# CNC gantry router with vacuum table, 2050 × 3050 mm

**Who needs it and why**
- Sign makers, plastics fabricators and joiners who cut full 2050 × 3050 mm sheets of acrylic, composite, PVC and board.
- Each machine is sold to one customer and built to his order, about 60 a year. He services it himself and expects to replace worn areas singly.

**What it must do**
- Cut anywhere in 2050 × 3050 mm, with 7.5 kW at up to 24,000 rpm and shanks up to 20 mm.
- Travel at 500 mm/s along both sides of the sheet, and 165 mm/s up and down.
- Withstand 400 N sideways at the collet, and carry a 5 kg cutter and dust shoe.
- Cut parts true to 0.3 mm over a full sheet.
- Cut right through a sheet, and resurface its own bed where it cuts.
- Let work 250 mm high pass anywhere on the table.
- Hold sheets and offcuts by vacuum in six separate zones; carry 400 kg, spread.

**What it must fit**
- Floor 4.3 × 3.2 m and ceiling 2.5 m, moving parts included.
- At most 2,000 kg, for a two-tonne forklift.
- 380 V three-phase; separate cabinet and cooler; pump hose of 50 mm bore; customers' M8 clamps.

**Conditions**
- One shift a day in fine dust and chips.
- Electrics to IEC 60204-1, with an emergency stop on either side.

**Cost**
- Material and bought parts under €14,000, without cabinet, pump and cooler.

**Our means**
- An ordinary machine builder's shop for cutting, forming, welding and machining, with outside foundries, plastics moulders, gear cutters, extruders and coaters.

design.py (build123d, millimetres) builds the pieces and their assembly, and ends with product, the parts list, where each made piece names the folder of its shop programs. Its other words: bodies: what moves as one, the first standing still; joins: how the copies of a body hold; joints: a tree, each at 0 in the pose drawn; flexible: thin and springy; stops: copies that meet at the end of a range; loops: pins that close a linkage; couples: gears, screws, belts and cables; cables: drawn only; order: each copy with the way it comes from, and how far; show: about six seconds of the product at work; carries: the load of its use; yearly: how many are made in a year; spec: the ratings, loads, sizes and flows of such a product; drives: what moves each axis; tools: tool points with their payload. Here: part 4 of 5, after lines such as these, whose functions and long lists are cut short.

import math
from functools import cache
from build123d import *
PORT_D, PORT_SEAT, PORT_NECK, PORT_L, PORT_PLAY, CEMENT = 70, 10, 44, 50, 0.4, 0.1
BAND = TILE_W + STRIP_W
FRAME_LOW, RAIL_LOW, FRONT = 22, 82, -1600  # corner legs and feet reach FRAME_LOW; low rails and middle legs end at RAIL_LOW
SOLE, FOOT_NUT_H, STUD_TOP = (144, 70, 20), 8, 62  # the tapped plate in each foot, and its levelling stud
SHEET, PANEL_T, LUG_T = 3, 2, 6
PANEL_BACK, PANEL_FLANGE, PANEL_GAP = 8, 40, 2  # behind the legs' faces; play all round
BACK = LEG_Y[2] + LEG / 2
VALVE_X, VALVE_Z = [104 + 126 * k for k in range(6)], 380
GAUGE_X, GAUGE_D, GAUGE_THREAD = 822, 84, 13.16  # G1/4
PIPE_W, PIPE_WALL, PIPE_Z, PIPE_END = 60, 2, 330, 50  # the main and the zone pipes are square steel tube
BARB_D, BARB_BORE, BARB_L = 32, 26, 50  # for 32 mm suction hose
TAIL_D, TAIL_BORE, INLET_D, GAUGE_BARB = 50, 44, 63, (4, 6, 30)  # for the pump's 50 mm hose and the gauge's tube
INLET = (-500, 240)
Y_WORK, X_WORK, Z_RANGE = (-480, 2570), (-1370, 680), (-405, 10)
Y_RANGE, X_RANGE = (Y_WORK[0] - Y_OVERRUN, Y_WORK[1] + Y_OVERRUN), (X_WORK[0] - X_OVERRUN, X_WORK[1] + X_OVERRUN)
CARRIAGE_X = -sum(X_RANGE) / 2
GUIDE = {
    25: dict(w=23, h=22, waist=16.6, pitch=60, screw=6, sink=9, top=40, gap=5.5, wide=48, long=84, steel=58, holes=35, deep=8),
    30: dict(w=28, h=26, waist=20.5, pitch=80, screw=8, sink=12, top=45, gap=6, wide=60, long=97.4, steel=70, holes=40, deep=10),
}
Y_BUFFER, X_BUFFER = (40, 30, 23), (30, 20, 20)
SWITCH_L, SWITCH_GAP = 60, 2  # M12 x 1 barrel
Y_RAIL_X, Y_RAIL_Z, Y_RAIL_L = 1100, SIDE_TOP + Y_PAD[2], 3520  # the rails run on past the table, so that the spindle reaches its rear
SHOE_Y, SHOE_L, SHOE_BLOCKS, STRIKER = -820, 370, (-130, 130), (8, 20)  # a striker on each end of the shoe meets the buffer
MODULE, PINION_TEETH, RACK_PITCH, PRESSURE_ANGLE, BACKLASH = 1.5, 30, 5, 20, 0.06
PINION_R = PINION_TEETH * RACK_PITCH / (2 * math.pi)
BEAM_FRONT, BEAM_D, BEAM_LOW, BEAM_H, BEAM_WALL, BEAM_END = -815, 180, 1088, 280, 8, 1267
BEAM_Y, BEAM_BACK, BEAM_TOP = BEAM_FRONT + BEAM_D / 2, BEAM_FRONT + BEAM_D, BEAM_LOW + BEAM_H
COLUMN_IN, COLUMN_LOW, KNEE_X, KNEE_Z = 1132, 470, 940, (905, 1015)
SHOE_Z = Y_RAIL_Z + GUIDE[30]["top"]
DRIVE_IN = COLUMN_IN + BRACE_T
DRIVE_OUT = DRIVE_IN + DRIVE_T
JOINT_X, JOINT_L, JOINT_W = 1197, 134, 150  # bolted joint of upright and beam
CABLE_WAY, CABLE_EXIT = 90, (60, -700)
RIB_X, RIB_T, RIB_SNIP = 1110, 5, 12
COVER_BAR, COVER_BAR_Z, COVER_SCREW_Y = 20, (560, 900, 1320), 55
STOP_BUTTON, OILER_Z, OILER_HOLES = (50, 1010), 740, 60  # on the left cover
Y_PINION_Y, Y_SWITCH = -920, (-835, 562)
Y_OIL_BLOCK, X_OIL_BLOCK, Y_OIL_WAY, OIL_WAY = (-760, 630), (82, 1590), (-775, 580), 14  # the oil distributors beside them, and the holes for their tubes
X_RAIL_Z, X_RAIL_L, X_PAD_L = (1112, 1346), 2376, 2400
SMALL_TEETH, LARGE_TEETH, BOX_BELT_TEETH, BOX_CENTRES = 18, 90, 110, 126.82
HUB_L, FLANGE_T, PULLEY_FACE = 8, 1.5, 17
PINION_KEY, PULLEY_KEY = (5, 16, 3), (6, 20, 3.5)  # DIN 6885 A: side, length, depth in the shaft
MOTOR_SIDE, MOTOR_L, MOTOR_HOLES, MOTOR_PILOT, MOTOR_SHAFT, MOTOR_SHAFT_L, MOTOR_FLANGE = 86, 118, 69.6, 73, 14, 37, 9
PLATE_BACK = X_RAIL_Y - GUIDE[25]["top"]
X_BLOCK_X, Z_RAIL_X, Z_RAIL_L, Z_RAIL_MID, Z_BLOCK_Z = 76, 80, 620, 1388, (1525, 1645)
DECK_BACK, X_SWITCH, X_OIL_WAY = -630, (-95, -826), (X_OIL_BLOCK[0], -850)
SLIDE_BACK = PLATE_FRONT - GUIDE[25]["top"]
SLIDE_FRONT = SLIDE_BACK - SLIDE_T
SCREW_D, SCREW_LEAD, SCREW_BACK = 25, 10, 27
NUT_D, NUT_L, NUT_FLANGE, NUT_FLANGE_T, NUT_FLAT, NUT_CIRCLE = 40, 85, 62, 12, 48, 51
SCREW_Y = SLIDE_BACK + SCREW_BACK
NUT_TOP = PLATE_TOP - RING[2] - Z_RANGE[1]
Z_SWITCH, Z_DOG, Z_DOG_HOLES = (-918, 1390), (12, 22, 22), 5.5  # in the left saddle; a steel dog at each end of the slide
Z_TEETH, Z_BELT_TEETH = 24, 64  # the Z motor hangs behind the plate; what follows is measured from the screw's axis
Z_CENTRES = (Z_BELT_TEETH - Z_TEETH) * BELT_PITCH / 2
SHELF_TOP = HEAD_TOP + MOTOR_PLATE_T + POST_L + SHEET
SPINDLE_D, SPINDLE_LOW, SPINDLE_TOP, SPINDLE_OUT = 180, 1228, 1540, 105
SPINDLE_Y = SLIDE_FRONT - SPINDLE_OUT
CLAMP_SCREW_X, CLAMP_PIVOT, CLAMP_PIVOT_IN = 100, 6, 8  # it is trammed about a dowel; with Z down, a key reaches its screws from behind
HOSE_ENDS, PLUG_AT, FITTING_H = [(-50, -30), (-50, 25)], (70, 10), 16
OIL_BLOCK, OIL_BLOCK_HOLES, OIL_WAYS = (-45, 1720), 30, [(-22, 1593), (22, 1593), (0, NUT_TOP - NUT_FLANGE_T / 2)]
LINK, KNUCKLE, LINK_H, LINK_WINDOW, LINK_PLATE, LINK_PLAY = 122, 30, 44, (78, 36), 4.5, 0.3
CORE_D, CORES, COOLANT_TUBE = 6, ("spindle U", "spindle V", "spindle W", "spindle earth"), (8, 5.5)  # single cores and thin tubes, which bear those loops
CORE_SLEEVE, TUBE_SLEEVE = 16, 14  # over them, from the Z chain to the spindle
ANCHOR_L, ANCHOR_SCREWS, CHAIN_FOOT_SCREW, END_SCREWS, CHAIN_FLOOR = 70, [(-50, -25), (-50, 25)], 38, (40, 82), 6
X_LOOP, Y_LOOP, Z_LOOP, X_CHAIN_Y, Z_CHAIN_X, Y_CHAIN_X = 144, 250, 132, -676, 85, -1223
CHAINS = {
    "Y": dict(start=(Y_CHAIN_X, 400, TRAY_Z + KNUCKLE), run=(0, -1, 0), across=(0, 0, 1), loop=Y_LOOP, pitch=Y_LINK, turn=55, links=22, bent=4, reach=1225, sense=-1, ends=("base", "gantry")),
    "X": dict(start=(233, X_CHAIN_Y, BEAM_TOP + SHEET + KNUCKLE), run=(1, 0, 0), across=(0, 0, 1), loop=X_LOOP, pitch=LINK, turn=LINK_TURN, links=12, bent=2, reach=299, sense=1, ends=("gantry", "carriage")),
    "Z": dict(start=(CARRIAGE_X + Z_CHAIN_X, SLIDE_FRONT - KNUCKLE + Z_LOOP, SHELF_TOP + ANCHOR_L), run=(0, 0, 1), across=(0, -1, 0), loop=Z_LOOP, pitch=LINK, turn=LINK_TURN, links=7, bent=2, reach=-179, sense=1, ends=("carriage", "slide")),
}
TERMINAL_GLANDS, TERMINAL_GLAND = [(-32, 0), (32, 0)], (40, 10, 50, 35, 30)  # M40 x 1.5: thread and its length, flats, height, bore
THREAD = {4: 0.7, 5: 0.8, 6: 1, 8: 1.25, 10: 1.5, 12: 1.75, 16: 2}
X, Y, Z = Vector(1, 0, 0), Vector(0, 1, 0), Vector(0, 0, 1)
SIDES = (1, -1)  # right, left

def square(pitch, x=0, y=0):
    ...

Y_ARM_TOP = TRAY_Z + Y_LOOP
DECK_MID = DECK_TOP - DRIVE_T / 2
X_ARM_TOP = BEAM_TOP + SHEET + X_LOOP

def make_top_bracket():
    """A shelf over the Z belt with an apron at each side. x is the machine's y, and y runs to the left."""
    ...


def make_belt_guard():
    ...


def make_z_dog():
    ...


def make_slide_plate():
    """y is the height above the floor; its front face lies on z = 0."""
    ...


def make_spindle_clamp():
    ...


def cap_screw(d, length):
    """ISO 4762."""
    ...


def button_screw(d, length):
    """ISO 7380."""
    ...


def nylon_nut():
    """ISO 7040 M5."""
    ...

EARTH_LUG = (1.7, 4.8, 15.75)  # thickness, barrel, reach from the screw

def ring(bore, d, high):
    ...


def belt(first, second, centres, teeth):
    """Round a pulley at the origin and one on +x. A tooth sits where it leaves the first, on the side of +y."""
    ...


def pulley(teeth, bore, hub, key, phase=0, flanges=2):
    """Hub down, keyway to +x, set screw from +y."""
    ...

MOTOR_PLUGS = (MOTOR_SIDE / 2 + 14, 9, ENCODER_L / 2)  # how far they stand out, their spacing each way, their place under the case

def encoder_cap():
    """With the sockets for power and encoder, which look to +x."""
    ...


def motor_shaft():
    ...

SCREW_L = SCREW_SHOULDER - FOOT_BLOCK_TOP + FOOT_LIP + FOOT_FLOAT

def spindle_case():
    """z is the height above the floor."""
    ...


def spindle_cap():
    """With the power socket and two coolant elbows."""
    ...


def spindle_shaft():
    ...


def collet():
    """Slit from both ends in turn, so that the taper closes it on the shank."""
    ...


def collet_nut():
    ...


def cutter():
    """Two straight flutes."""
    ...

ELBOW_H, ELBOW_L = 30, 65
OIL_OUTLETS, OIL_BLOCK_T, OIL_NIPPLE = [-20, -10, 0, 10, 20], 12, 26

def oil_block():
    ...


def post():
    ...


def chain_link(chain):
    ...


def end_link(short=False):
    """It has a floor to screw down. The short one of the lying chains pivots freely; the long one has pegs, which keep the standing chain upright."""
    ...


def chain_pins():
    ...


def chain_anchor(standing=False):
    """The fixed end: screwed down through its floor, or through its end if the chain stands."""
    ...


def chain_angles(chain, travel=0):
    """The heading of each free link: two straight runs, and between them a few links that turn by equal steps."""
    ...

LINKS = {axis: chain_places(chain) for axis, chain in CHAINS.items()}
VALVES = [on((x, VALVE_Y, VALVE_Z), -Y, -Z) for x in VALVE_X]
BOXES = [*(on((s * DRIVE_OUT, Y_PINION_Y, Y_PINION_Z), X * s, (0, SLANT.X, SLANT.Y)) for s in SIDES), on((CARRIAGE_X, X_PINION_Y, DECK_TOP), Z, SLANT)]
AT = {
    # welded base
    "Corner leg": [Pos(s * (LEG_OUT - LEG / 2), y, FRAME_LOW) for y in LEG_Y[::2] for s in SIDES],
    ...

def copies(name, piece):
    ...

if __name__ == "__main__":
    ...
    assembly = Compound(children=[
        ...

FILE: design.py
        *copies("Z motor encoder", encoder_cap()),  # Z motor encoder
        *copies("Z motor shaft", motor_shaft()),  # Z motor shaft
        *copies("Z motor screw", cap_screw(5, 16)),  # Z motor screw
        *copies("Z pulley", pulley(Z_TEETH, MOTOR_SHAFT, 28, PINION_KEY, 90)),  # Z pulley
        *copies("Z belt", belt(Z_TEETH, Z_TEETH, Z_CENTRES, Z_BELT_TEETH)),  # Z belt
        *copies("Post", post()),  # Post
        *copies("Top bracket", make_top_bracket()),  # Top bracket
        *copies("Belt guard", make_belt_guard()),  # Belt guard
        *copies("Shelf screw", button_screw(5, 10)),  # Shelf screw
        *copies("Shelf nut", nylon_nut()),  # Shelf nut
        *copies("Slide plate", make_slide_plate()),  # Slide plate
        *copies("Z block screw", cap_screw(6, 20)),  # Z block screw
        *copies("Nut block screw", cap_screw(6, 25)),  # Nut block screw
        *copies("Z dog", make_z_dog()),  # Z dog
        *copies("Z dog screw", cap_screw(4, 30)),  # Z dog screw
        *copies("Clamp pivot", ring(0, CLAMP_PIVOT, 20)),  # Clamp pivot
        *copies("Spindle clamp", make_spindle_clamp()),  # Spindle clamp
        *copies("Clamp screw", cap_screw(8, 25)),  # Clamp screw
        *copies("Pinch screw", cap_screw(8, 40)),  # Pinch screw
        *copies("Oil block", oil_block()),  # Oil block
        *copies("Oil block screw", cap_screw(5, 20)),  # Oil block screw
        *copies("Spindle case", spindle_case()),  # Spindle case
        *copies("Spindle cap", spindle_cap()),  # Spindle cap
        *copies("Spindle shaft", spindle_shaft()),  # Spindle shaft
        *copies("Collet", collet()),  # Collet
        *copies("Collet nut", collet_nut()),  # Collet nut
        *copies("Cutter", cutter()),  # Cutter
        *copies("Chain anchor", chain_anchor()),  # Chain anchor
        *copies("Chain foot", chain_anchor(standing=True)),  # Chain foot
        *copies("Anchor screw", cap_screw(5, 16)),  # Anchor screw
        *copies("Y chain link", chain_link(CHAINS["Y"])),  # Y chain link
        *copies("Chain link", chain_link(CHAINS["X"])),  # Chain link
        *copies("End bracket", end_link(short=True)),  # End bracket
        *copies("End link", end_link()),  # End link
        *copies("Chain pins", chain_pins()),  # Chain pins
        *copies("End link screw", cap_screw(5, 12)),  # End link screw
    ])


# ================================================================ product
STEEL, SHEET_STEEL, ALUMINIUM, PROFILE = "mild steel S235", "steel DC01", "aluminium 6061-T6", "aluminium 6063-T6"
GREY, DARK, BLACK, LIGHT, BLUE, PIPE = "#66677a paint", "#41424e paint", "#17171b paint", "#cfd0dc paint", "#1a6cc0 paint", "grey plastic"
MOTOR = "closed-loop stepper motor NEMA 34, 8.5 N m, 6 A, 1000-line encoder"
BRAKE_MOTOR = MOTOR + ", 24 V power-off brake 4 N m"
SPINDLE = "water-cooled spindle motor 7.5 kW, 380 V, 16 A, 24000 rpm, ER32"
BALL_SCREW = f"ball screw and nut 25 x 10, thread {SCREW_L} long, 29 kN"
THRUST_NAME = "angular contact ball bearing 7203 B, 17 x 40 x 12"
VALVE = "ball valve G1 1/4, female, panel mount, DN 32"
GAUGE_NAME = "back-entry vacuum gauge 80, -1 to 0 bar, G1/4"


def made(name, material, finish, *threads):
    return {"folder": name.lower().replace(" ", "_"), "material": material, "finish": finish, **({"threads": list(threads)} if threads else {})}


def bought(name, material, finish, grams, *threads):
    return {"bought": name, "material": material, "finish": finish, "grams": grams, **({"threads": list(threads)} if threads else {})}


def screw(name):
    return {"bought": name, "finish": "black steel"}


def thread(is_male, d, pitch, start, end):
    return {"male": is_male, "d": d, "pitch": pitch, "from": list(start), "to": list(end)}


def male(d, pitch, start, end):
    return thread(True, d, pitch, Z * start, Z * end)


def female(d, pitch, start, end):
    return thread(False, d, pitch, Z * start, Z * end)


def switch_thread(at, top, t):
    return thread(False, 12, 1, (*at, top), (*at, top - t))


def guide(size, length, grams, runner=False):
    g = GUIDE[size]
    holes = [thread(False, g["screw"], THREAD[g["screw"]], (x, y, g["top"]), (x, y, g["top"] - g["deep"])) for x, y in square(g["holes"])]
    return bought(f"profile rail and carriage {size}, standard, {length} long", "bearing steel", "ground steel", grams, *(holes if runner else []))


def timing_pulley(teeth, bore, hub, grams):
    return bought(f"timing pulley HTD 5M, {teeth} teeth, 15 mm belt, bore {bore}, keyway", "aluminium 6061", "aluminium", grams, thread(False, 5, 0.8, (0, bore / 2, HUB_L / 2), (0, hub / 2, HUB_L / 2)))


def every(*names):
    return [f"{name}-{k + 1}" for name in names for k in range(len(AT[name]))]


def share(k, parts, *names):
    """The copies that belong to the k-th of several like assemblies."""
    return [f"{name}-{k * n + i + 1}" for name in names for n in [len(AT[name]) // parts] for i in range(n)]


def some(name, *numbers):
    return [f"{name}-{n}" for n in numbers]


@cache
def place(copy):
    name, _, number = copy.rpartition("-")
    return Plane(AT[name][int(number) - 1])


def nearest(copy, others):
    return min(others, key=lambda other: (place(other).origin - place(copy).origin).length)


def each_to(names, others, how):
    """Joins each copy to the nearest of the others."""
    return [[copy, nearest(copy, others), how] for copy in names]


def both_sides(first, second, how="weld"):
    return [[a, b, how] for k in (0, 1) for a in share(k, 2, first) for b in share(k, 2, second)]


# ---------------------------------------------------------------- bodies and joints
BOX_NAMES = ("right Y", "left Y", "X")
BOX_FIXED = ("Belt box", "Box lid", "Box dowel", "Lid screw", "Box screw", "Lid shim", "Box belt", "Motor case", "Motor encoder", "Motor screw", "Motor nut")
BOX_SETTING = ("Box pivot", "Jack block", "Jack block screw", "Jack screw", "Jack nut")
OIL_BLOCK_PARTS = ("Oil block", "Oil block screw")
EARTH = ("Earth lug", "Earth washer", "Earth screw")
BOX_TURNING = ("Pinion shaft", "Pinion key", "Pulley key", "Pinion", "End washer", "End screw", "Large pulley")
CHAIN_FIRST = {axis: sum(c["links"] for c in list(CHAINS.values())[:k]) for k, axis in enumerate(CHAINS)}
FREE_LINKS, END_LINKS = every("Y chain link", "Chain link"), every("End bracket", "End link")


def box_bearings(k, ring_name):
    return some(f"Bearing {ring_name} ring", 2 * k + 1, 2 * k + 2)


def link_body(axis, k):
    """The body of the k-th free link; 0 is the anchor's."""
    return f"{axis} link {k}" if k else CHAINS[axis]["ends"][0]


def chain_end(k):
    return [END_LINKS[k], f"Chain pins-{len(FREE_LINKS) + k + 1}", *share(k, 3, "End link screw")]


BODIES = {
    "base": every("Corner leg"),
    "gantry": every(
        "Y block", "Shoe", "Striker", "Shoe washer", "Shoe screw", "Drive plate", "Front cheek", "Right rear cheek", "Left rear cheek", "Knee", "Upright head", "Brace", "Drive guard", "Cover bar", "Beam", "Beam rib",
        "Nut plate", "Beam seat", "X rail pad", "X stop pad", "Rack riser", "Chain trough", "Beam bolt", "Beam dowel", "Right cover", "Left cover", "Cover screw", "Gland", "Gland nut", "Grommet", "Stop button", "Button nut",
        "Oiler", "Oiler screw", "Oiler nut", "Y chain arm", "Y arm screw", "X rail", "X rail screw", "X rack", "X rack screw", "X end stop", "X stop screw", "X buffer")
    + [c for k in (0, 1) for c in share(k, 3, *BOX_FIXED, *BOX_SETTING) + box_bearings(k, "outer") + share(k, 4, "Home switch", "Switch nut")]
    + share(2, 3, "Home dog") + some("Chain anchor", 2) + share(1, 3, "Anchor screw") + share(1, 4, *EARTH) + share(0, 3, *OIL_BLOCK_PARTS) + chain_end(0),
    "carriage": every(
        "X block", "Carriage plate", "X block screw", "Deck", "Deck screw", "Right saddle", "Left saddle", "Saddle bolt", "Saddle screw", "X chain arm", "X arm screw", "Z rail",
        "Z rail screw", "Head block", "Head screw", "Thrust outer ring", "Thrust shim", "Bearing cap", "Cap screw", "Foot block", "Foot block screw", "Buffer ring", "Motor plate",
        "Motor plate screw", "Z motor case", "Z motor encoder", "Z motor screw", "Z belt", "Post", "Top bracket", "Belt guard", "Shelf screw", "Shelf nut", "Chain foot")
    + share(2, 3, *BOX_FIXED, *BOX_SETTING, "Anchor screw") + share(2, 4, *EARTH) + share(1, 3, *OIL_BLOCK_PARTS) + box_bearings(2, "outer") + some("Bearing outer ring", 7)
    + share(1, 2, "Home switch", "Switch nut") + chain_end(1),
    "slide": every(
        "Z block", "Ball nut", "Nut screw", "Nut block", "Slide plate", "Z block screw", "Nut block screw", "Z dog", "Z dog screw", "Clamp pivot", "Spindle clamp", "Clamp screw", "Pinch screw",
        "Spindle case", "Spindle cap")
    + share(2, 3, *OIL_BLOCK_PARTS) + chain_end(2) + every("Chain pins")[-1:],
    "spindle shaft": every("Spindle shaft", "Collet", "Collet nut", "Cutter"),
    "Z screw": every("Ball screw", "Screw key", "Thrust inner ring", "Lock nut", "Circlip") + ["Bearing inner ring-7", "Z pulley-1", "Set screw-7"],
    "Z rotor": ["Z motor shaft-1", "Z pulley-2", "Set screw-8"],
    **{f"{name} pinion": share(k, 3, *BOX_TURNING) + box_bearings(k, "inner") + some("Set screw", k + 1) for k, name in enumerate(BOX_NAMES)},
    **{f"{name} rotor": share(k, 3, "Motor shaft", "Small pulley") + some("Set screw", k + 4) for k, name in enumerate(BOX_NAMES)},
    **{f"valve {k + 1}": share(k, 6, "Valve ball", "Valve lever", "Lever nut") for k in range(6)},
    **{link_body(axis, k): [FREE_LINKS[CHAIN_FIRST[axis] + k - 1], f"Chain pins-{CHAIN_FIRST[axis] + k}"] for axis, c in CHAINS.items() for k in range(1, c["links"] + 1)},
}


def hinge(name, carrier, copy, sense=1, **more):
    return {"name": name, "type": "hinge", "on": carrier, "moves": name, "at": list(place(copy).origin), "axis": list(place(copy).z_dir * sense), **more}


def chain_turns(axis, travel=0):
    """How far each link is bent from the one before."""
    angles = [0, *chain_angles(CHAINS[axis], travel)]
    return {link_body(axis, k): angles[k] - angles[k - 1] for k in range(1, len(angles))}

JOINTS_OF_AXES = [
    {"name": "Y", "type": "slide", "on": "base", "moves": "gantry", "at": [Y_RAIL_X, SHOE_Y, SHOE_Z], "axis": [0, 1, 0], "range": Y_RANGE},
    {"name": "X", "type": "slide", "on": "gantry", "moves": "carriage", "at": [CARRIAGE_X, PLATE_BACK, X_RAIL_Z[1]], "axis": [1, 0, 0], "range": X_RANGE},
    {"name": "Z", "type": "slide", "on": "carriage", "moves": "slide", "at": [CARRIAGE_X, SCREW_Y, NUT_TOP], "axis": [0, 0, 1], "range": Z_RANGE},
    {"name": "spindle", "type": "hinge", "on": "slide", "moves": "spindle shaft", "at": [CARRIAGE_X, SPINDLE_Y, SPINDLE_LOW], "axis": [0, 0, -1]},
    hinge("Z screw", "carriage", "Ball screw-1"),
    hinge("Z rotor", "carriage", "Z motor shaft-1"),
    *(hinge(f"{name} pinion", carrier, f"Pinion shaft-{k + 1}") for k, (name, carrier) in enumerate(zip(BOX_NAMES, ("gantry", "gantry", "carriage")))),
    *(hinge(f"{name} rotor", carrier, f"Motor shaft-{k + 1}", -1) for k, (name, carrier) in enumerate(zip(BOX_NAMES, ("gantry", "gantry", "carriage")))),
    *(hinge(f"valve {k}", "base", f"Valve ball-{k}", -1, range=[0, 90], holds_by=[f"Valve body-{k}", f"Valve ball-{k}"]) for k in range(1, 7)),
    *(hinge(name, link_body(axis, k), FREE_LINKS[CHAIN_FIRST[axis] + k], range=[-0.2 - bent, CHAINS[axis]["turn"] - bent], limp=True) for axis in CHAINS for k, (name, bent) in enumerate(chain_turns(axis).items())),
]
PER_MM = 360 / (PINION_TEETH * RACK_PITCH)
COUPLES = [
    {"follows": "right Y pinion", "drive": "Y", "ratio": PER_MM, "between": ["Pinion-1", "Y rack-1"]},
    {"follows": "left Y pinion", "drive": "Y", "ratio": -PER_MM, "between": ["Pinion-2", "Y rack-2"]},
    {"follows": "X pinion", "drive": "X", "ratio": -PER_MM, "between": ["Pinion-3", "X rack-1"]},
    *({"follows": f"{name} rotor", "drive": f"{name} pinion", "between": share(k, 3, "Small pulley", "Large pulley"), "belt": f"Box belt-{k + 1}"} for k, name in enumerate(BOX_NAMES)),
    {"follows": "Z screw", "drive": "Z", "ratio": -360 / SCREW_LEAD, "between": ["Ball screw-1", "Ball nut-1"], "unit": True},
    {"follows": "Z rotor", "drive": "Z screw", "between": ["Z pulley-2", "Z pulley-1"], "belt": "Z belt-1"},
]
# On 110 V such a stepper keeps 3.4 N m at 1000 rpm. It is rated at a third of its holding torque at speed, and half of it at a start; the gearing passes 90%.
RUNNING, STARTING = 0.9 * 8500 / 3, 0.9 * 8500 / 2
PER_PINION, PER_SCREW = LARGE_TEETH / SMALL_TEETH / PINION_R, 2 * math.pi / SCREW_LEAD
DRIVES = [
    {"joint": "Y", "by": ["Motor case-1", "Motor shaft-1"], "rated": round(2 * RUNNING * PER_PINION), "peak": round(2 * STARTING * PER_PINION), "speed": 500},  # rated for the right and the left motor together, of which only the right is named
    {"joint": "X", "by": ["Motor case-3", "Motor shaft-3"], "rated": round(RUNNING * PER_PINION), "peak": round(STARTING * PER_PINION), "speed": 500},
    {"joint": "Z", "by": ["Z motor case-1", "Z motor shaft-1"], "rated": round(RUNNING * PER_SCREW), "peak": round(STARTING * PER_SCREW), "speed": 165, "brake": True},
    {"joint": "spindle", "by": ["Spindle case-1", "Spindle shaft-1"], "rated": 4, "peak": 6, "speed": 24000 * 6},
]

# ---------------------------------------------------------------- joins; the welds are MIG fillets
# Screws and set screws without a locking nut take medium threadlocker, and pipe threads PTFE tape; neither is listed as a join
LEGS = some("Corner leg", 1, 2) + every("Middle leg") + some("Corner leg", 3, 4)  # right and left, from the front
SIDE_BEAMS = every("Right beam", "Left beam")
STUDDED = {"Valve panel-1": some("Panel stud", 3, 4, 5, 6), "Kick plate-1": some("Panel stud", 1, 2), "Rear panel-1": share(1, 2, "Panel stud")}
ZONE_RUNS = some("End zone pipe", 1, 2) + every("Middle zone pipe") + some("End zone pipe", 3, 4)
CHEEKS = [["Front cheek-1", "Right rear cheek-1"], ["Front cheek-2", "Left rear cheek-1"]]
JOINS = [
    *([rail, LEGS[k + step], "weld"] for k, rail in enumerate(every("Low rail")) for step in (0, 2)),
    *([cross, LEGS[2 * k + side], "weld"] for k, cross in enumerate(every("Low cross")) for side in (0, 1)),
    *([leg, SIDE_BEAMS[k % 2], "weld"] for k, leg in enumerate(LEGS)),
    *([cross, beam, "weld"] for cross in every("Cross member") for beam in SIDE_BEAMS),
    *([bearer, cross, "weld"] for bearer in every("Bearer", "Tile bearer") for cross in every("Cross member")),
    *each_to(every("Side cap", "Edge bearer", "Y rail pad", "Y rack pad", "Stop pad") + some("Home dog", 1, 2, 3, 4), SIDE_BEAMS, "weld"),
    *each_to(every("Foot", "Side lug", "Stud lug"), LEGS, "weld"),
    *([stud, sheet, "press"] for sheet, studs in STUDDED.items() for stud in studs),  # self-clinching
    *([f"Foot-{k}", f"Low rail-{k}", "weld"] for k in (3, 4)),
    *([f"Foot backer-{k - 2}", f"{name}-{k}", "weld"] for k in (3, 4) for name in ("Corner leg", "Low rail", "Foot")),
    *each_to(every("Foot cap", "Foot sole"), every("Foot"), "weld"),
    *([end, copy, "weld"] for end in every("Socket plate", "Terminal flange") for copy in every("Terminal box", "Chain tray")),
    *(j for name in ("Shoe", "Drive guard") for j in both_sides(name, "Drive plate")),
    *([copy, plate, "weld"] for k in (0, 1) for plate in CHEEKS[k] for copy in share(k, 2, "Drive plate", "Knee", "Upright head") + share(k, 2, "Cover bar")[:2]),
    *both_sides("Brace", "Shoe"), *both_sides("Brace", "Front cheek"), *both_sides("Knee", "Shoe"), *both_sides("Striker", "Shoe"),
    *([copy, "Beam-1", "weld"] for copy in every("Beam rib", "Nut plate", "Beam seat", "X rail pad", "X stop pad", "Rack riser", "Chain trough") + some("Cover bar", 3, 6)),
    *each_to(some("Home dog", 5, 6), every("Rack riser"), "weld"),
    *each_to(every("Beam dowel"), every("Upright head"), "press"),
    *([pin, plate, "press"] for pin, plate in zip(every("Box pivot", "Clamp pivot"), every("Drive plate", "Deck", "Slide plate"))),
    ["Belt guard-1", "Top bracket-1", "weld"], ["Grommet-1", "Beam-1", "snap"],
    *each_to(every("Port"), every("Tile"), "glue"),  # solvent cement
    # the pipes are welded airtight
    *([cap, ZONE_RUNS[k // 2], "weld"] for k, cap in enumerate(every("Pipe cap")[:-1])),
    *each_to(every("Hose barb", "Feed socket", "Pipe hanger"), ZONE_RUNS, "weld"), *each_to(every("Pipe hanger"), every("Cross member"), "weld"),
    *([copy, "Vacuum main-1", "weld"] for copy in every("Valve nipple", "Outlet cap", "Gauge barb") + every("Pipe cap")[-1:]), ["Hose tail-1", "Outlet cap-1", "weld"],
    *(j for k in range(3) for shaft, box in [share(k, 3, "Pinion shaft", "Belt box")] for j in (
        *([copy, shaft, "press"] for copy in box_bearings(k, "inner")),
        *([copy, box, "press"] for copy in share(k, 3, "Box dowel")))),
    *([copy, "Ball screw-1", "press"] for copy in [*every("Thrust inner ring"), "Bearing inner ring-7"]),
    ["Circlip-1", "Ball screw-1", "snap"],
    ["Buffer ring-1", "Foot block-1", "glue"], ["Buffer ring-2", "Head block-1", "glue"],
    ["Spindle clamp-1", "Spindle case-1", "clamp"], ["Collet-1", "Cutter-1", "clamp"],
    *([pins, link, "press"] for pins, link in zip(every("Chain pins"), FREE_LINKS + END_LINKS + END_LINKS[-1:])),  # they snap in, by barbs that aren't drawn
]


# ---------------------------------------------------------------- cables
# each lead's lane in the chains, beside and above their middle; cores, tubes and motor leads lie side by side on the outside of the bend
OUTER_LANE, CORE_LANE, CORE_GAP, Z_LANE_SHIFT = -12, -14, 1, 17
CORE_LANES = {name: (CORE_LANE + k * (CORE_D + CORE_GAP), OUTER_LANE) for k, name in enumerate(CORES)}
POWER = {"right Y": (33, OUTER_LANE), "base earth": (0, 0), "left Y": (33, -3), "gantry earth": (3, -3), "X": (24, OUTER_LANE), "carriage earth": (7, 9), "Z": (15, OUTER_LANE)}
SIGNALS = {
    "stop": (-35, 9), "X encoder": (-28, 9), "Z switch": (-14, 9), "X switch": (-7, 9), "Z encoder": (0, 9), "right switch": (14, 9), "left switch": (21, 9), "right encoder": (28, 9), "left encoder": (35, 9),
}
COOLANT = {"coolant out": (-23, OUTER_LANE), "coolant in": (-33, OUTER_LANE)}
LANES = CORE_LANES | POWER | SIGNALS | COOLANT | {"oil": (-21, 9), "front oil": (-8, 0), "rear oil": (-3, 0)}
GLAND_RING, GLAND_HOLES, CORE_RING = 10.5, 8, 5  # in a terminal gland, the spindle's cores or the stop lead lie in the middle and the rest round them


def lane(stations, w=0, v=0):
    """Points of one cable in a bundle: w beside and v above its middle. A station is (body, point, heading, the way across)."""
    return [[body, list(Vector(p) + Vector(side) * w + Vector(side).cross(Vector(way).normalized()) * v), list(Vector(way).normalized())] for body, p, way, side in stations]


def track(body, *points):
    return [[body, list(p), list(Vector(way).normalized())] for p, way in points]


def on_carriage(*points, body="carriage"):
    """x is measured from the spindle."""
    return track(body, *((Vector(p) + X * CARRIAGE_X, way) for p, way in points))


def on_slide(*points):
    return on_carriage(*points, body="slide")


def through_chain(axis):
    frames, chain = [Plane(at) for at in LINKS[axis]], CHAINS[axis]
    bodies = [link_body(axis, k) for k in range(chain["links"] + 1)] + [chain["ends"][1]]
    return [(body, f.origin + f.x_dir * (chain["pitch"] / 2 if k else -ANCHOR_L), f.x_dir, f.z_dir) for k, (body, f) in enumerate(zip(bodies, frames))]


def into_tray(name):
    """From its socket out through its gland, or from its union."""
    if name in COOLANT:
        return track("base", (place(f"Coolant union-{list(COOLANT).index(name) + 1}").origin + X * 14, X))
    if name in CORES:
        k, radius, turn = 1, CORE_RING, CORES.index(name) / len(CORES)
    elif name in POWER:
        k, radius, turn = 1, GLAND_RING, (list(POWER).index(name) + 1) / GLAND_HOLES
    else:
        k, radius, turn = 2, GLAND_RING * (name != "stop"), list(SIGNALS).index(name) / GLAND_HOLES
    aside = (X * radius).rotate(Axis.Y, 360 * turn)
    socket, gland = place(f"Socket-{k}").origin + aside, place(f"Terminal gland-{k}").origin + aside
    return track("base", (socket - Y * 15, -Y), (gland + Y * TERMINAL_GLAND[1], -Y), (gland - Y * TERMINAL_GLAND[3], -Y))


INTO_UPRIGHT = [("gantry", (Y_CHAIN_X, -740, Y_ARM_TOP + KNUCKLE), Y, -X), *(("gantry", (x, -680, z), Z, -X) for x, z in ((Y_CHAIN_X, 420), (-1215, 480), (-1206, 550)))]


def from_base(name):
    return into_tray(name) + lane(through_chain("Y") + INTO_UPRIGHT, *LANES[name])


BEAM_MID = BEAM_LOW + BEAM_H / 2
INTO_BEAM = [("gantry", (-JOINT_X, BEAM_Y, z), Z, -X) for z in (COVER_BAR_Z[1], BEAM_LOW + 35)] + [("gantry", (-RIB_X + 10, BEAM_Y, BEAM_MID), X, Z)]
DOWN_THE_RIGHT = [("gantry", (0, BEAM_Y - 30, BEAM_MID - 60), X, Z), ("gantry", (RIB_X - 10, BEAM_Y, BEAM_MID), X, Z)] + [("gantry", (JOINT_X, BEAM_Y, z), -Z, X) for z in (BEAM_LOW + 35, 700)]
X_CHAIN_END = Vector(CARRIAGE_X + 85, X_CHAIN_Y, X_ARM_TOP + KNUCKLE)
TO_CARRIAGE = [("gantry", (-150, CABLE_EXIT[1], BEAM_MID), X, -Y), ("gantry", (*CABLE_EXIT, BEAM_TOP), (0.4, 0, 1), -Y), *through_chain("X"), ("carriage", X_CHAIN_END, -X, -Y)]
TO_SLIDE = [("carriage", X_CHAIN_END + Vector(-70, 0, 70), Z, -Y), ("carriage", (CARRIAGE_X + 60, -700, 1700), (0.3, -0.3, 1), X),
            ("carriage", (CARRIAGE_X + Z_CHAIN_X, -790, SHELF_TOP - 46), -Y, X), *through_chain("Z")[:-2]]


def motor_plug(encoder, k):
    frame = place(encoder)
    return frame.from_local_coords((MOTOR_PLUGS[0], SIDES[k] * MOTOR_PLUGS[1], -MOTOR_PLUGS[2])), -frame.x_dir


# the loop of each Y lead from its gland to its motor
Y_LOOPS = {
    "right Y": [((1290, -580, 575), (1, 0, -0.2)), ((1350, -630, 565), -Y), ((1356, -830, 562), -Y)],
    "right encoder": [((1285, -580, 535), X), ((1345, -640, 525), -Y), ((1356, -830, 540), -Y)],
    "left Y": [((-1330, -770, 912), (0, -1, -0.5)), ((-1340, -840, 790), (0, -0.1, -1)), ((-1356, -870, 610), (0, -0.5, -1))],
    "left encoder": [((-1200, -545, 860), (0, 1, -1)), ((-1205, -495, 730), -Z), ((-1290, -560, 590), (-1, -1, -0.5)), ((-1356, -830, 548), -Y)],
}


def y_loop(k, name):
    gland = place(f"Gland-{k + 1}")
    return track("gantry", (gland.from_local_coords((0, 0, 22)), gland.z_dir), *Y_LOOPS[name], motor_plug(f"Motor encoder-{k // 2 + 1}", (k + k // 2) % 2))


def y_motor_lead(k, name):
    gland, inside = place(f"Gland-{k + 1}"), lane(INTO_BEAM + DOWN_THE_RIGHT if k < 2 else [("gantry", (-JOINT_X, BEAM_Y, 800), Z, -X)], *LANES[name])
    return from_base(name) + inside + track("gantry", (gland.from_local_coords((0, 0, -20)), gland.z_dir)) + y_loop(k, name)


def switch_tail(k):
    frame = place(f"Home switch-{k}")
    return frame.from_local_coords((0, 0, SWITCH_L)), -frame.z_dir


def y_switch_lead(k, name):
    s, (y, z) = SIDES[k], Y_SWITCH
    way = from_base(name) + lane(INTO_BEAM + DOWN_THE_RIGHT, *LANES[name]) + track("gantry", ((1230, -755, COLUMN_LOW + 10), -Z)) if s > 0 else from_base(name)[:-2] + track("gantry", ((-1240, -715, 452), -Y))
    return way + track("gantry", ((s * 1238, -795, 445), -Y), *(((s * 1238, y, high), Z) for high in (485, z - 33)), switch_tail(k + 1))


def to_carriage(name):
    return from_base(name) + lane(INTO_BEAM + TO_CARRIAGE, *LANES[name])


def button_back(k):
    frame = place(f"Stop button-{k}")
    return frame.from_local_coords((0, 0, -45)), frame.z_dir


def earth_end(k):
    frame = place(f"Earth lug-{k}")
    return frame.from_local_coords((EARTH_LUG[2], 0, EARTH_LUG[1] / 2)), -frame.x_dir


def hose_end(k):
    return (HOSE_ENDS[k][0] - 24, SPINDLE_Y + HOSE_ENDS[k][1], SPINDLE_TOP + FITTING_H), X


# the loop of each coolant tube, and that of the four cores, from the Z chain to the spindle
COOLANT_LOOPS = {
    "coolant in": on_slide(
        ((65, -1030, 1826), (-0.3, -1, -0.2)), ((-60, -1068, 1838), -X), ((-180, -1075, 1780), (-1, 0, -1)), ((-238, -1085, 1665), -Z), ((-185, -1096, 1572), (1, 0, -0.6)), hose_end(0)),
    "coolant out": on_slide(((83, -1032, 1810), (-0.3, -1, -0.4)), ((-70, -1045, 1748), (-1, 0, -0.9)), ((-145, -1043, 1620), -Z), hose_end(1)),
}
CORE_LOOP = on_slide(
    ((70, -1030, 1690), (-0.7, -0.6, -0.6)), ((-70, -1015, 1615), -X), ((-160, -1065, 1675), Z), ((-45, -1085, 1785), X), ((112, -1072, 1680), -Z),
    ((PLUG_AT[0], SPINDLE_Y + PLUG_AT[1], SPINDLE_TOP + 2 * FITTING_H), -Z))


def to_slide(name, stations):
    """A line enters and leaves the Z chain in the middle of its window, and keeps to the outside between."""
    (w, v), first = LANES[name], [body for body, *_ in stations].index(link_body("Z", 1))
    w += Z_LANE_SHIFT
    return to_carriage(name) + lane(stations[:first], w) + lane(stations[first:-1], w, v) + lane(stations[-1:], w)


def spindle_core(name, in_sleeve):
    sleeve = [(body, p, way, Vector(way).cross(Y).normalized()) for body, p, way in CORE_LOOP]
    return to_slide(name, TO_SLIDE + through_chain("Z")[-2:-1]) + lane(sleeve, *in_sleeve)


def oil_port(k, outlet=None):
    """An outlet of the distributor on gantry, carriage or slide, or else its inlet."""
    frame = place(f"Oil block-{k + 1}")
    x, y = (0, OIL_NIPPLE) if outlet is None else (OIL_OUTLETS[outlet], -OIL_NIPPLE)
    return track(("gantry", "carriage", "slide")[k], (frame.from_local_coords((x, y, OIL_BLOCK_T / 2)), -Z))


def oil_upward(outlet, name):
    x, y, z = oil_port(0, outlet)[0][1]
    return oil_port(0, outlet) + track("gantry", ((x - 22, y, z - 22), -X), ((x - 44, y, z), Z)) + lane(INTO_BEAM, *LANES[name])


def y_block_oil(s, end):
    """Through the drive plate to the front or the rear block."""
    y, z = Y_OIL_WAY[0] + 3 * end, Y_OIL_WAY[1]
    if s > 0:
        name = "rear oil" if end > 0 else "front oil"
        feed = oil_upward(1 + (end < 0), name) + lane(DOWN_THE_RIGHT, *LANES[name]) + track("gantry", ((DRIVE_OUT + 18, y, z + 25), -Z))
    else:
        feed = oil_port(0, 3 + (end < 0)) + track("gantry", ((-DRIVE_OUT - 2, y, z + 1), (1, 0, -0.5)))
    return feed + track("gantry", ((s * (DRIVE_IN + 3), y, z), X * -s), ((s * (DRIVE_IN - 16), y, z + 19), Z), ((s * (Y_RAIL_X + 21), SHOE_Y + end * (SHOE_BLOCKS[1] - GUIDE[30]["long"] / 2), SHOE_Z - 12), Y * end))


def x_block_oil(outlet, s, z):
    """Through the deck, and down behind the plate to the block's inner end."""
    (x, y), low, lane_y = X_OIL_WAY, z == X_RAIL_Z[0], PLATE_BACK + 9
    return oil_port(1, outlet) + on_carriage(
        ((x + 3 * s, y + 3 - 6 * low, DECK_MID), -Z), ((45, lane_y, 1408 + 4 * outlet - 6), -X), ((s * (8 - 5 * low), lane_y, X_RAIL_Z[1] + 26), -Z),
        *[((s * 3, lane_y, z + 30), -Z)] * low, ((s * (X_BLOCK_X - GUIDE[25]["long"] / 2), lane_y, z), X * s))


def z_block_oil(outlet, way, upper):
    """Through the slide, to the side of the upper block or the top of the lower."""
    (x, z), s, half = way, math.copysign(1, way[0]), GUIDE[25]["long"] / 2
    z += 3 if upper else -3
    end = [((s * (Z_RAIL_X - 23.3), SLIDE_BACK + 12, Z_BLOCK_Z[1] - half + 4), X * s)] if upper else [((s * 44, SLIDE_BACK + 10, z - 2), X * s), ((s * (Z_RAIL_X - 12), SLIDE_BACK + 10, Z_BLOCK_Z[0] + half), -Z)]
    return oil_port(2, outlet) + on_slide(((x, SLIDE_FRONT - 18, z + 24), -Z), ((x, SLIDE_FRONT + 4, z), Y), ((x, SLIDE_BACK - 6, z), Y), *end)


def cable(d, finish, points):
    return {"d": d, "finish": finish, "through": points}


def valve_hose(valve, zone, *points):
    start, end = (place(f"Hose elbow-{k}").from_local_coords((ELBOW_L, 0, ELBOW_H)) for k in (valve, len(VALVES) + zone))
    return cable(38, "grey plastic", track("base", (start, Y), *points, (end, Y)))


def port_hose(port):
    tip, barb = place(port).origin - Z * PORT_L, place(nearest(port, every("Hose barb")))
    return cable(38, "grey plastic", track("base", (tip, -Z), ((tip.X, tip.Y, PIPE_Z + 165), -Z), (barb.from_local_coords((0, 0, BARB_L)), -barb.z_dir)))


ORANGE, CORD, OIL, GREEN, GREY_CORD = "#f0561c rubber", "black rubber", "white plastic", "#9cc22a plastic", "#9a9cae rubber"
# The cabinet is a unit of its own, at the operator's place; its leads end at the terminal box's sockets (1: power, 2: signals), the cooler's at the unions.
#   380 V three-phase enters it by a main switch and a 32 A breaker; each supply has a fuse of its own.
#   Earth, 4 mm2, from socket 1: a wire and a screw each for terminal box, base, gantry and carriage; the spindle's is its fourth core, the motors' are cores of their cables.
#   380 V, 16 A, from the 11 kW inverter: the spindle (four grey single cores, socket 1). A flow switch in the cooler's return stops the inverter.
#   Each core is a screened drag-chain cable, 1 x 2.5 mm2, 0.6/1 kV, for continuous flexing at 7.5 d; the screens are earthed at the socket and in the spindle's plug.
#   For its peak of 24 A, each of the spindle's phases takes two of the socket's 16 A contacts, bridged on both sides.
#   110 V DC, 15 A, from an isolating transformer, four 6 A closed-loop drivers: right Y, left Y, X and Z motor (orange leads, socket 1).
#   5 V, 0.4 A from the drivers: the four encoders (black leads, socket 2).
#   24 V, 3 A supply: four switches to the controller's inputs, each the home and both limits of its axis (socket 2); the Z brake, 0.5 A, from its relay by two cores of the Z motor's lead.
#   Stop loop, 24 V, two channels: the buttons on the cabinet's door, on the hand controller and on both uprights (socket 2) lie in series before a safety relay.
#   It lets drivers and inverter brake, then drops the contactor that feeds them and the Z brake.
# The coolant runs in polyurethane drag-chain tube, for water, and for continuous flexing at a radius of 40.
# Leads are tied to both ends of each chain, hoses are pushed over their barbs under worm clips and slung from the cross members; ties, clips and slings aren't drawn
CABLES = [
    cable(4, GREEN, into_tray("base earth") + track("base", ((-1150, 770, 180), Z), ((-1135, 820, 215), Y), ((-1115, 1020, 212), Y), ((-1103, 1230, 135), Y), earth_end(1))),
    cable(4, GREEN, from_base("gantry earth")[:-1] + track("gantry", earth_end(2))),
    cable(4, GREEN, to_carriage("carriage earth") + on_carriage(((40, -700, 1595), (0, -0.5, 1)), ((85, -765, 1635), (0.5, -1, 0)), ((100, -835, 1635), -Y)) + track("carriage", earth_end(3))),
    cable(4, GREEN, track("base", (place("Socket-1").origin + Vector(-36, -15, 12), -Y), (place("Socket-1").origin + Vector(-50, -34, 18), -X), (place("Earth lug-4").origin + Vector(0, -16, 36), Y - Z), earth_end(4))),
    *(cable(6, CORD, y_motor_lead(k, name)) if k % 2 else cable(8, ORANGE, y_motor_lead(k, name)) for k, name in enumerate(Y_LOOPS)),
    *(cable(13, CORD, y_loop(k, name)) if k % 2 else cable(16, ORANGE, y_loop(k, name)) for k, name in enumerate(Y_LOOPS)),  # their conduits
    *(cable(5, CORD, y_switch_lead(k, name)) for k, name in enumerate(("right switch", "left switch"))),
    cable(5, CORD, from_base("stop") + track("gantry", ((-1170, BEAM_Y - STOP_BUTTON[0], 930), Z), button_back(1))),
    cable(5, CORD, track("gantry", (button_back(1)[0], X), ((-1185, -750, 1050), Z)) + lane(INTO_BEAM[1:] + DOWN_THE_RIGHT[:-1], *LANES["X switch"]) + track("gantry", button_back(2))),
    cable(8, ORANGE, to_carriage("X") + on_carriage(((15, -690, 1590), Z)) + track("carriage", motor_plug("Motor encoder-3", 0))),
    cable(6, CORD, to_carriage("X encoder") + on_carriage(((15, -650, 1590), Z)) + track("carriage", motor_plug("Motor encoder-3", 1))),
    cable(8, ORANGE, to_carriage("Z") + track("carriage", motor_plug("Z motor encoder-1", 1))),
    cable(6, CORD, to_carriage("Z encoder") + track("carriage", motor_plug("Z motor encoder-1", 0))),
    cable(5, CORD, to_carriage("X switch") + on_carriage(((-25, -735, 1527), (-1, -1, 0)), ((-85, -805, 1520), (-0.5, -1, -0.5))) + track("carriage", switch_tail(3))),
    cable(5, CORD, to_carriage("Z switch") + on_carriage(((-45, -733, 1520), -X), ((-165, -735, 1520), -X), ((-210, -800, 1500), (0, -1, -0.4)), ((-210, Z_SWITCH[0], 1420), -Z)) + track("carriage", switch_tail(4))),
    *(cable(COOLANT_TUBE[0], CORD, to_slide(name, TO_SLIDE) + loop) for name, loop in COOLANT_LOOPS.items()),
    *(cable(CORE_D, GREY_CORD, spindle_core(name, in_sleeve)) for name, in_sleeve in zip(CORES, square(CORE_D))),
    *(cable(TUBE_SLEEVE, CORD, loop) for loop in COOLANT_LOOPS.values()), cable(CORE_SLEEVE, GREY_CORD, CORE_LOOP),  # their sleeves
    # oil: from the pump to three distributors in turn, and on to all twelve blocks and the ball nut; the open racks are greased with a brush
    cable(4, OIL, track("gantry", ((-BEAM_END - SHEET, BEAM_Y, OILER_Z), X)) + oil_port(0)),
    cable(4, OIL, oil_upward(0, "oil") + lane(TO_CARRIAGE, *LANES["oil"]) + on_carriage(((35, -680, 1600), (0, -0.5, 1)), ((X_OIL_BLOCK[0], -800, 1665), -Y)) + oil_port(1)),
    cable(4, OIL, oil_port(1, 4) + on_carriage(((62, -835, 1542), Y), ((62, -812, 1565), Z), ((60, -750, 1715), Z)) + lane(TO_SLIDE[2:], -28) + on_slide(
        ((50, -1028, 1835), (-0.5, -1, 0)), ((-20, -1000, 1810), (-1, 0.5, -0.6))) + oil_port(2)),
    *(cable(4, OIL, y_block_oil(s, end)) for s in SIDES for end in SIDES),
    *(cable(4, OIL, x_block_oil(outlet, s, z)) for outlet, (s, z) in enumerate((s, z) for s in SIDES for z in X_RAIL_Z)),
    *(cable(4, OIL, z_block_oil(outlet, OIL_WAYS[outlet // 2], outlet % 2)) for outlet in range(4)),
    cable(4, OIL, oil_port(2, 4) + on_slide(((-25, SLIDE_FRONT - 26, 1674), -Y), ((-14, SLIDE_FRONT - 42, 1672), X), *(((0, y, OIL_WAYS[2][1]), Y) for y in (SLIDE_FRONT - 10, SCREW_Y - NUT_FLAT / 2)))),
    # vacuum: from each valve to its zone's pipe, and from there to each port
    valve_hose(1, 2, ((-20, -1355, 450), -X), ((-370, -1290, 425), (-1, 0.3, 0))),
    valve_hose(2, 4, ((205, -1380, 452), (-0.3, 1, 0)), ((0, -850, 440), (-1, 1, 0)), ((-265, -700, 430), (-1, 0.4, 0)), ((-BAND, -380, 413), Y)),
    valve_hose(3, 6, ((356, -150, 450), Y), ((130, 235, 450), (-1, 1, 0)), ((-265, 690, 430), (-1, 0.6, 0)), ((-BAND, 1000, 413), Y)),
    valve_hose(4, 5, ((482, 500, 450), Y), ((BAND, 1000, 413), Y)),
    valve_hose(5, 1, ((BAND, -1200, 413), Y)),
    valve_hose(6, 3, ((715, -940, 450), Y), ((BAND, -330, 413), Y)),
    *map(port_hose, every("Port")),
    cable(58, "grey plastic", track("base", (place("Hose tail-1").from_local_coords((0, 0, BARB_L)), -X), ((-250, -1505, 275), (-1, 0.45, -0.15)), ((INLET[0], -1250, INLET[1]), Y), ((INLET[0], BACK - PANEL_BACK - ELBOW_L, INLET[1]), Y))),
    cable(8, OIL, track("base", ((GAUGE_X, FRONT + PANEL_BACK + 28, VALVE_Z), Y), ((818, -1490, 415), Z), ((806, -1518, 443), -Y), (place("Gauge barb-1").from_local_coords((0, 0, GAUGE_BARB[2])), -Z))),
]


# ---------------------------------------------------------------- order of assembly
def put(names, way=None, travel=0):
    return [{"put": names, **({"from": list(way), "travel": travel} if way is not None else {})}]


def drive_in(names, travel=80, sense=1):
    """Screws, nuts and fittings come along their own axes: a step for each way."""
    ways = {}
    for copy in names:
        ways.setdefault(tuple(round(c, 4) + 0 for c in place(copy).z_dir * sense), []).append(copy)
    return [step for way, group in ways.items() for step in put(group, way, travel)]


def group(name, steps, way=None, travel=0):
    return [{"group": name, "steps": steps}, *put([f"@{name}"], way, travel)]


def rail_steps(axis, way, aside):
    """The blocks are run aside for the screws that lie under them."""
    screws, blocks = every(f"{axis} rail screw"), every(f"{axis} block")
    under = [copy for copy in screws if (place(copy).origin - place(nearest(copy, blocks)).origin).length < 65]
    return [
        *(step for k in (0, 1) for step in put(share(k, 2, f"{axis} rail", f"{axis} block"), way, 100)), *drive_in([copy for copy in screws if copy not in under]),
        *(step | {"aside": {copy: list(aside) for copy in blocks}} for step in drive_in(under)),
    ]


def zone_steps(k):
    run = ZONE_RUNS[k]
    own = lambda name: [copy for copy in every(name) if nearest(copy, ZONE_RUNS) == run]
    return [*put([run]), *drive_in(own("Hose barb") + own("Feed socket") + some("Pipe cap", 2 * k + 1, 2 * k + 2)), *put(own("Pipe hanger"), X * SIDES[k % 2], 30)]


def frame_steps():
    """The weldment is stress-relieved; then the seats of both rails and both racks are milled in one set-up."""
    return [
        *put(LEGS), *put(every("Foot backer"), Z, 500), *put(every("Low rail", "Low cross"), Z, 500), *put(every("Side lug", "Stud lug"), Z, 400), *put(SIDE_BEAMS, Z, 200), *drive_in(every("Side cap")), *put(every("Cross member"), Z, 200),
        *(step for k in range(6) for step in group(f"zone {k + 1}", zone_steps(k), -Z, 80)),
        *drive_in(every("Y rail pad", "Y rack pad")), *drive_in(every("Stop pad") + some("Home dog", 1, 2, 3, 4)), *put(every("Bearer", "Edge bearer", "Tile bearer"), Z, 100),
        *(step for k in range(4) for step in group(f"foot {k + 1}", [*put(share(k, 4, "Foot")), *put(share(k, 4, "Foot sole"), X * SIDES[k % 2], 150), *drive_in(share(k, 4, "Foot cap"))], X * SIDES[k % 2], 100)),
    ]


def studded(sheet):
    return [*put([sheet]), *drive_in(STUDDED[sheet], 30, -1)]


def earth_steps(k, travel=20):
    return [step for name in EARTH for step in drive_in(share(k, 4, name), travel)]


def oil_steps(k, travel=30):
    return [step for name in OIL_BLOCK_PARTS for step in drive_in(share(k, 3, name), travel)]


def stop_steps(*names):
    """The stops with their buffers, then their screws."""
    stops, buffers, screws = map(every, names)
    return [*(step for stop, buffer in zip(stops, buffers) for step in group(stop.lower(), [*put([stop]), *drive_in([buffer])], place(stop).z_dir, 80)), *drive_in(screws, 100)]


def tray_steps():
    welded = [*put(every("Terminal box")), *put(every("Socket plate"), Y, 30), *put(every("Terminal flange"), -Y, 30), *put(every("Chain tray"), -Z, 100)]
    glands = [*put(every("Gland plate")), *drive_in(every("Terminal gland")), *drive_in(every("Terminal gland nut"))]
    return [
        *group("tray", welded, -X, 100), *drive_in(every("Tray screw"), 20), *anchor_steps(0), *drive_in(every("Tray nut"), 20), *earth_steps(0), *earth_steps(3),
        *drive_in(every("Socket", "Coolant union")), *drive_in(every("Socket screw", "Union nut"), 30), {"group": "glands", "steps": glands},
        *({"put": names, "path": [[0, -40, 0], [0, 0, 200]]} for names in (every("Terminal gasket"), ["@glands"], every("Gland plate screw"))),
    ]


def valve_panel_steps():
    main = [*put(every("Vacuum main")), *drive_in(every("Valve nipple", "Outlet cap", "Gauge barb") + every("Pipe cap")[-1:]), *drive_in(every("Hose tail"))]
    manifold = [*group("main", main), *put(every("Valve body", "Valve ball"), Z, 40), *drive_in(share(0, 2, "Hose elbow"))]
    return [
        *studded("Valve panel-1"), *put(every("Gauge case", "Gauge dial"), -Y, 50), *drive_in(every("Gauge nut")), *group("manifold", manifold, Y, 120),
        *drive_in(every("Valve bezel")), *drive_in(every("Valve lever")), *drive_in(every("Lever nut")),
    ]


def upright_steps(k):
    out, own = X * SIDES[k], lambda *names: share(k, 2, *names)
    return [
        *put(own("Drive plate")), *put(own("Shoe"), -out, 100), *put(own("Knee"), Z, 100), *put(CHEEKS[k][:1], -Y, 30), *put(CHEEKS[k][1:], Y, 30),
        *put(own("Upright head"), Z, 50), *put(own("Cover bar")[:2], out, 50), *put(own("Brace"), Z, 350), *put(own("Striker"), -out, 80), *put(own("Drive guard"), out, 100),
    ]


def beam_steps():
    return [
        *put(every("Beam")), *drive_in(every("Beam rib"), 200), *(step for k, s in enumerate(SIDES) for step in put(share(k, 2, "Nut plate"), X * s, 160) + put(some("Cover bar", 3 * k + 3), X * s, 50)),
        *drive_in(every("X rail pad", "Rack riser")), *drive_in(every("Beam seat", "X stop pad", "Chain trough")), *put(some("Home dog", 5, 6), -Y, 80),
    ]


def gantry_steps():
    """The beam is stress-relieved, and its seats are milled in one set-up. The uprights are bolted under it on trestles."""
    return [
        *group("beam", beam_steps()), *(step for k in (0, 1) for step in group(f"dowelled {k + 1}", [*group(f"upright {k + 1}", upright_steps(k)), *drive_in(share(k, 2, "Beam dowel"))], -Z, 60)),
        *({"put": share(k, 2, "Beam bolt"), "path": [[0, 0, -50], [250 * s, 0, 0]]} for k, s in enumerate(SIDES)),
    ]


def box_steps(k):
    own, frame = lambda *names: share(k, 3, *names), Plane(BOXES[k])
    out, rings = frame.z_dir, list(zip(box_bearings(k, "inner"), box_bearings(k, "outer")))
    shaft = [*put(own("Pinion shaft")), *drive_in(own("Pulley key")), *put(own("Large pulley"), out, 60), *drive_in(some("Set screw", k + 1)), *put(list(rings[0]), -out, 60), *put(list(rings[1]), out, 30)]
    motor = [*put(own("Motor case", "Motor encoder", "Motor shaft")), *put(own("Small pulley"), -out, 50), *drive_in(some("Set screw", k + 4))]
    lid = [*put(own("Box lid")), *put(own("Motor nut"), -out, 20), *group(f"motor {k + 1}", motor, out, 60), *drive_in(own("Motor screw"), 150)]
    return [
        *put(own("Belt box")), *drive_in(own("Box dowel")), *group(f"shaft {k + 1}", shaft, out, 100), {"put": own("Box belt"), "in_place": "threaded"},
        *put(own("Lid shim"), out, 20), *group(f"lid {k + 1}", lid, out, 60), *drive_in(own("Lid screw")),
        *drive_in(own("Pinion key")), *put(own("Pinion"), -out, 40), *drive_in(own("End washer")), *drive_in(own("End screw")),
    ]


def box_on(k, away):
    """The pinion passes the plate clear of the rack. The box is moved into place, gets its pivot and is jacked into mesh before its screws are tightened."""
    return [
        {"group": f"box {k + 1}", "steps": box_steps(k)}, {"put": [f"@box {k + 1}"], "path": [list(away * 4.5), list(Plane(BOXES[k]).z_dir * 150)]},
        *(step for name in (*BOX_SETTING, "Box screw") for step in drive_in(share(k, 3, name), 40 if name in BOX_SETTING[-2:] else 100)),
    ]


def screw_steps():
    head = [*put(every("Head block")), *put(["Buffer ring-2"], -Z, 30), *put(every("Thrust shim"), Z, 50), *(step for k in (0, 1) for step in put(share(k, 2, "Thrust inner ring", "Thrust outer ring"), Z, 50)), *put(every("Bearing cap"), Z, 30), *drive_in(every("Cap screw"))]
    return [
        *put(every("Ball screw", "Ball nut")), *put(every("Nut block"), -Z, 560), *drive_in(every("Nut screw")), *group("head", head, Z, 100), *drive_in(every("Lock nut")),
        *drive_in(every("Screw key")), *put(["Z pulley-1"], Z, 40), *drive_in(["Set screw-7"]), *put(["Buffer ring-1"], -Z, 50), *put(every("Foot block"), -Z, 40),
        *put(["Bearing inner ring-7", "Bearing outer ring-7"], -Z, 40), *put(every("Circlip"), -Z, 20),
    ]


def z_motor_steps():
    return [*put(every("Z motor case", "Z motor encoder", "Z motor shaft")), *put(every("Motor plate"), Z, 60), *drive_in(every("Z motor screw"), 200), *put(["Z pulley-2"], Z, 40), *drive_in(["Set screw-8"])]


def anchor_steps(k):
    return [*put([every("Chain anchor", "Chain foot")[k]], Z, 150), *drive_in(share(k, 3, "Anchor screw"))]


def chain_steps(k, axis):
    first, last = CHAIN_FIRST[axis], CHAIN_FIRST[axis] + CHAINS[axis]["links"]
    links, pins = [*FREE_LINKS[first:last], END_LINKS[k]], every("Chain pins")
    pins = pins[first:last] + [pins[len(FREE_LINKS) + k]] + pins[-1:] * (axis == "Z")
    # a chain comes whole, with its leads laid in, and is sprung onto its anchor; it is listed link by link
    return [*({"put": [copy], "in_place": "opened"} for copy in links), {"put": pins, "in_place": "opened"}, *drive_in(share(k, 3, "End link screw"))]


SLIDE_STEPS = [
    *put(every("Slide plate")), *drive_in(every("Clamp pivot", "Z dog")), *drive_in(every("Z dog screw")), *put(every("Spindle clamp"), -Y, 50), *drive_in(every("Clamp screw")),
]

ORDER = [
    *group("frame", frame_steps()), *(step for k in range(4) for step in group(f"stud {k + 1}", [*put(share(k, 4, "Levelling foot")), *drive_in(share(k, 4, "Foot nut"))], -Z, 70)),
    *drive_in(share(1, 2, "Hose elbow"), 40),
    *group("valve panel", valve_panel_steps(), -Y, 200), *group("kick plate", studded("Kick plate-1"), -Y, 80), *group("rear panel", studded("Rear panel-1"), Y, 80), *drive_in(every("Panel nut"), 80),
    *drive_in(every("Pump inlet"), 100), *drive_in(every("Inlet nut")), *drive_in(every("Side panel"), sense=-1), *drive_in(every("Panel screw"), 20), *tray_steps(),
    *put(every("Slot strip", "Side trim"), Z, 50), *drive_in(every("Strip screw", "Side trim screw")), *put(every("Tile")[::2], Z, 50), *put(every("Tile")[1::2], Z, 50), *drive_in(every("Tile sleeve")), *drive_in(every("Tile screw")),
    *drive_in(every("Port")), *put(every("Front trim"), -Y, 50), *drive_in(every("Front trim screw")),
    *rail_steps("Y", Z, Y * 130), *stop_steps("End stop", "Buffer", "End stop screw"), *drive_in(every("Y rack")), *drive_in(every("Y rack screw")),
    # the play on the shoes' screws takes up the rails' gauge
    *group("gantry", gantry_steps(), Z, 300), *drive_in(every("Shoe washer"), 20), *drive_in(every("Shoe screw")), *earth_steps(1, 150), *oil_steps(0, 150),
    *box_on(0, -Z), *box_on(1, -Z), *put(every("Y chain arm"), -Z, 70), *drive_in(every("Y arm screw"), 30), *drive_in(some("Gland", 1, 2, 4) + ["Stop button-2"]), *drive_in(["Button nut-2"], 50), *put(every("Grommet"), Z, 30),
    *rail_steps("X", -Y, X * -300), *stop_steps("X end stop", "X buffer", "X stop screw"), *drive_in(every("X rack")), *drive_in(every("X rack screw")), *anchor_steps(1),
    *put(every("Carriage plate"), -Y, 100), *drive_in(every("X block screw")), *put(every("Deck"), Z, 300), *drive_in(every("Deck screw")), *earth_steps(2), *oil_steps(1),
    *put(every("Right saddle"), X, 80), *put(every("Left saddle"), -X, 80), *drive_in(every("Saddle bolt", "Saddle screw")),
    *box_on(2, Y), *drive_in(every("Home switch"), 100), *drive_in(every("Switch nut")), *put(every("X chain arm"), Y, 50), *drive_in(every("X arm screw"), 20),
    *rail_steps("Z", -Y, Z * -280),
    *group("ball screw", screw_steps(), -Y, 150), *drive_in(every("Head screw", "Foot block screw")),
    *group("Z motor", z_motor_steps(), Z, 300), *drive_in(every("Motor plate screw")), {"put": every("Z belt"), "in_place": "threaded"}, *drive_in(every("Post")),
    *group("slide", SLIDE_STEPS, -Y, 200), *drive_in(every("Z block screw", "Nut block screw")),
    *put(every("Spindle case", "Spindle cap", "Spindle shaft"), Z, 800), *drive_in(every("Pinch screw")), *oil_steps(2),
    *group("shelf", [*put(every("Top bracket")), *put(every("Belt guard"), -Z, 30), *anchor_steps(2), *drive_in(every("Shelf nut"), 20)], Z, 300), *drive_in(every("Shelf screw")),
    *(step for k, axis in enumerate(CHAINS) for step in chain_steps(k, axis)),
    *put(every("Right cover"), X, 50),
    *group("left cover", [*put(every("Left cover")), *drive_in(["Stop button-1", "Oiler-1", "Gland-3"]), *drive_in(["Button nut-1", *every("Gland nut", "Oiler screw")]), *drive_in(every("Oiler nut"))], -X, 100), *drive_in(every("Cover screw")),
    *put(every("Collet"), -Z, 60), *put(every("Cutter"), -Z, 60), *put(every("Collet nut"), -Z, 100),
]

CUT_DEPTH, CUT_R, CUT_MIDDLE = -375, 400, (-550, 500)


def moment(x, y, z, seconds, turns):
    move = {"X": round(x, 1), "Y": round(y, 1), "Z": round(z, 1), "spindle": turns * 360}
    for axis in CHAINS:
        now, drawn = chain_turns(axis, move[axis]), chain_turns(axis)
        move |= {name: round(now[name] - drawn[name], 3) for name in sorted(now, key=now.get)[:-2]}
    return {"move": move, "seconds": seconds, "steady": True}


CUT_START = (CUT_MIDDLE[0] + CUT_R, CUT_MIDDLE[1])
CUT_PATH = [
    *((CUT_START[0] * k / 8, CUT_START[1] * k / 8, CUT_DEPTH * k / 8, 0.22) for k in range(1, 9)),
    *((CUT_MIDDLE[0] + CUT_R * math.cos(k * math.pi / 16), CUT_MIDDLE[1] + CUT_R * math.sin(k * math.pi / 16), CUT_DEPTH, 0.11) for k in range(1, 33)),
    *((*CUT_START, CUT_DEPTH * (1 - k / 8), 0.22) for k in range(1, 5)),
]

product = {
    "name": "CNC gantry router 2050 x 3050, 7.5 kW, with vacuum table",
    "yearly": 60,
    "pieces": {
        "Corner leg": made("Corner leg", STEEL, GREY),
        "Middle leg": made("Middle leg", STEEL, GREY),
        "Foot backer": made("Foot backer", STEEL, GREY),
        "Low rail": made("Low rail", STEEL, GREY),
        "Low cross": made("Low cross", STEEL, GREY),
        "Right beam": made("Right beam", STEEL, GREY),
        "Left beam": made("Left beam", STEEL, GREY),
        "Side cap": made("Side cap", STEEL, GREY),
        "Cross member": made("Cross member", STEEL, GREY),
        "Bearer": made("Bearer", STEEL, GREY),
        "Edge bearer": made("Edge bearer", STEEL, GREY),
        "Tile bearer": made("Tile bearer", STEEL, GREY),
        "Y rail pad": made("Y rail pad", STEEL, GREY),
        "Y rack pad": made("Y rack pad", STEEL, GREY),
        "Stop pad": made("Stop pad", STEEL, GREY),
        "Foot": made("Foot", STEEL, GREY),
        "Foot cap": made("Foot cap", STEEL, BLACK),
        "Foot sole": made("Foot sole", STEEL, GREY),
        "Foot nut": {"bought": "ISO4035 M16"},
        "Levelling foot": bought("steel levelling foot M16 x 50, base 90, 1500 kg", "steel", "black steel", 360, male(16, 2, 13, STUD_TOP)),
        "End stop": made("End stop", STEEL, DARK),
        "End stop screw": screw("ISO4762 M8x80"),
        "Buffer": bought("rubber stop buffer 40 x 30, stud M8 x 23", "rubber NR", "black rubber", 65, male(8, 1.25, 0, -Y_BUFFER[2])),
        "Home dog": made("Home dog", STEEL, GREY),
        "Side panel": made("Side panel", SHEET_STEEL, "#6ee9f5 paint"),
        "Valve panel": made("Valve panel", SHEET_STEEL, "#4a86d2 paint"),
        "Kick plate": made("Kick plate", SHEET_STEEL, BLACK),
        "Rear panel": made("Rear panel", SHEET_STEEL, GREY),
        "Side lug": made("Side lug", STEEL, GREY),
        "Panel screw": screw("ISO7380 M6x10"),
        "Stud lug": made("Stud lug", STEEL, GREY),
        "Panel stud": {"bought": "STUD M5x16"},
        "Panel nut": {"bought": "ISO7040 M5"},
        "Chain tray": made("Chain tray", SHEET_STEEL, GREY),
        "Tray screw": screw("ISO7380 M5x10"),
        "Tray nut": {"bought": "ISO7040 M5"},
        "Socket plate": made("Socket plate", STEEL, GREY),
        "Terminal box": made("Terminal box", STEEL, GREY),
        "Terminal flange": made("Terminal flange", STEEL, GREY),
        "Terminal gasket": made("Terminal gasket", "rubber EPDM", "black rubber"),
        "Gland plate": made("Gland plate", SHEET_STEEL, GREY),
        "Gland plate screw": screw("ISO7380 M5x12"),
        "Terminal gland": bought("cable gland M40 x 1.5, with a split multi-hole insert, IP66", "PA6", "black plastic", 50, male(40, 1.5, 0, -TERMINAL_GLAND[1])),
        "Terminal gland nut": bought("hex lock nut M40x1.5, 46 across flats, 5 high", "brass", "nickel", 24, female(40, 1.5, 0, 5)),
        "Earth lug": bought("bare ring terminal 4 mm2, M5", "copper, tinned", "tin", 1.6),
        "Earth washer": {"bought": "DIN137 M5"},
        "Earth screw": screw("ISO4762 M5x10"),
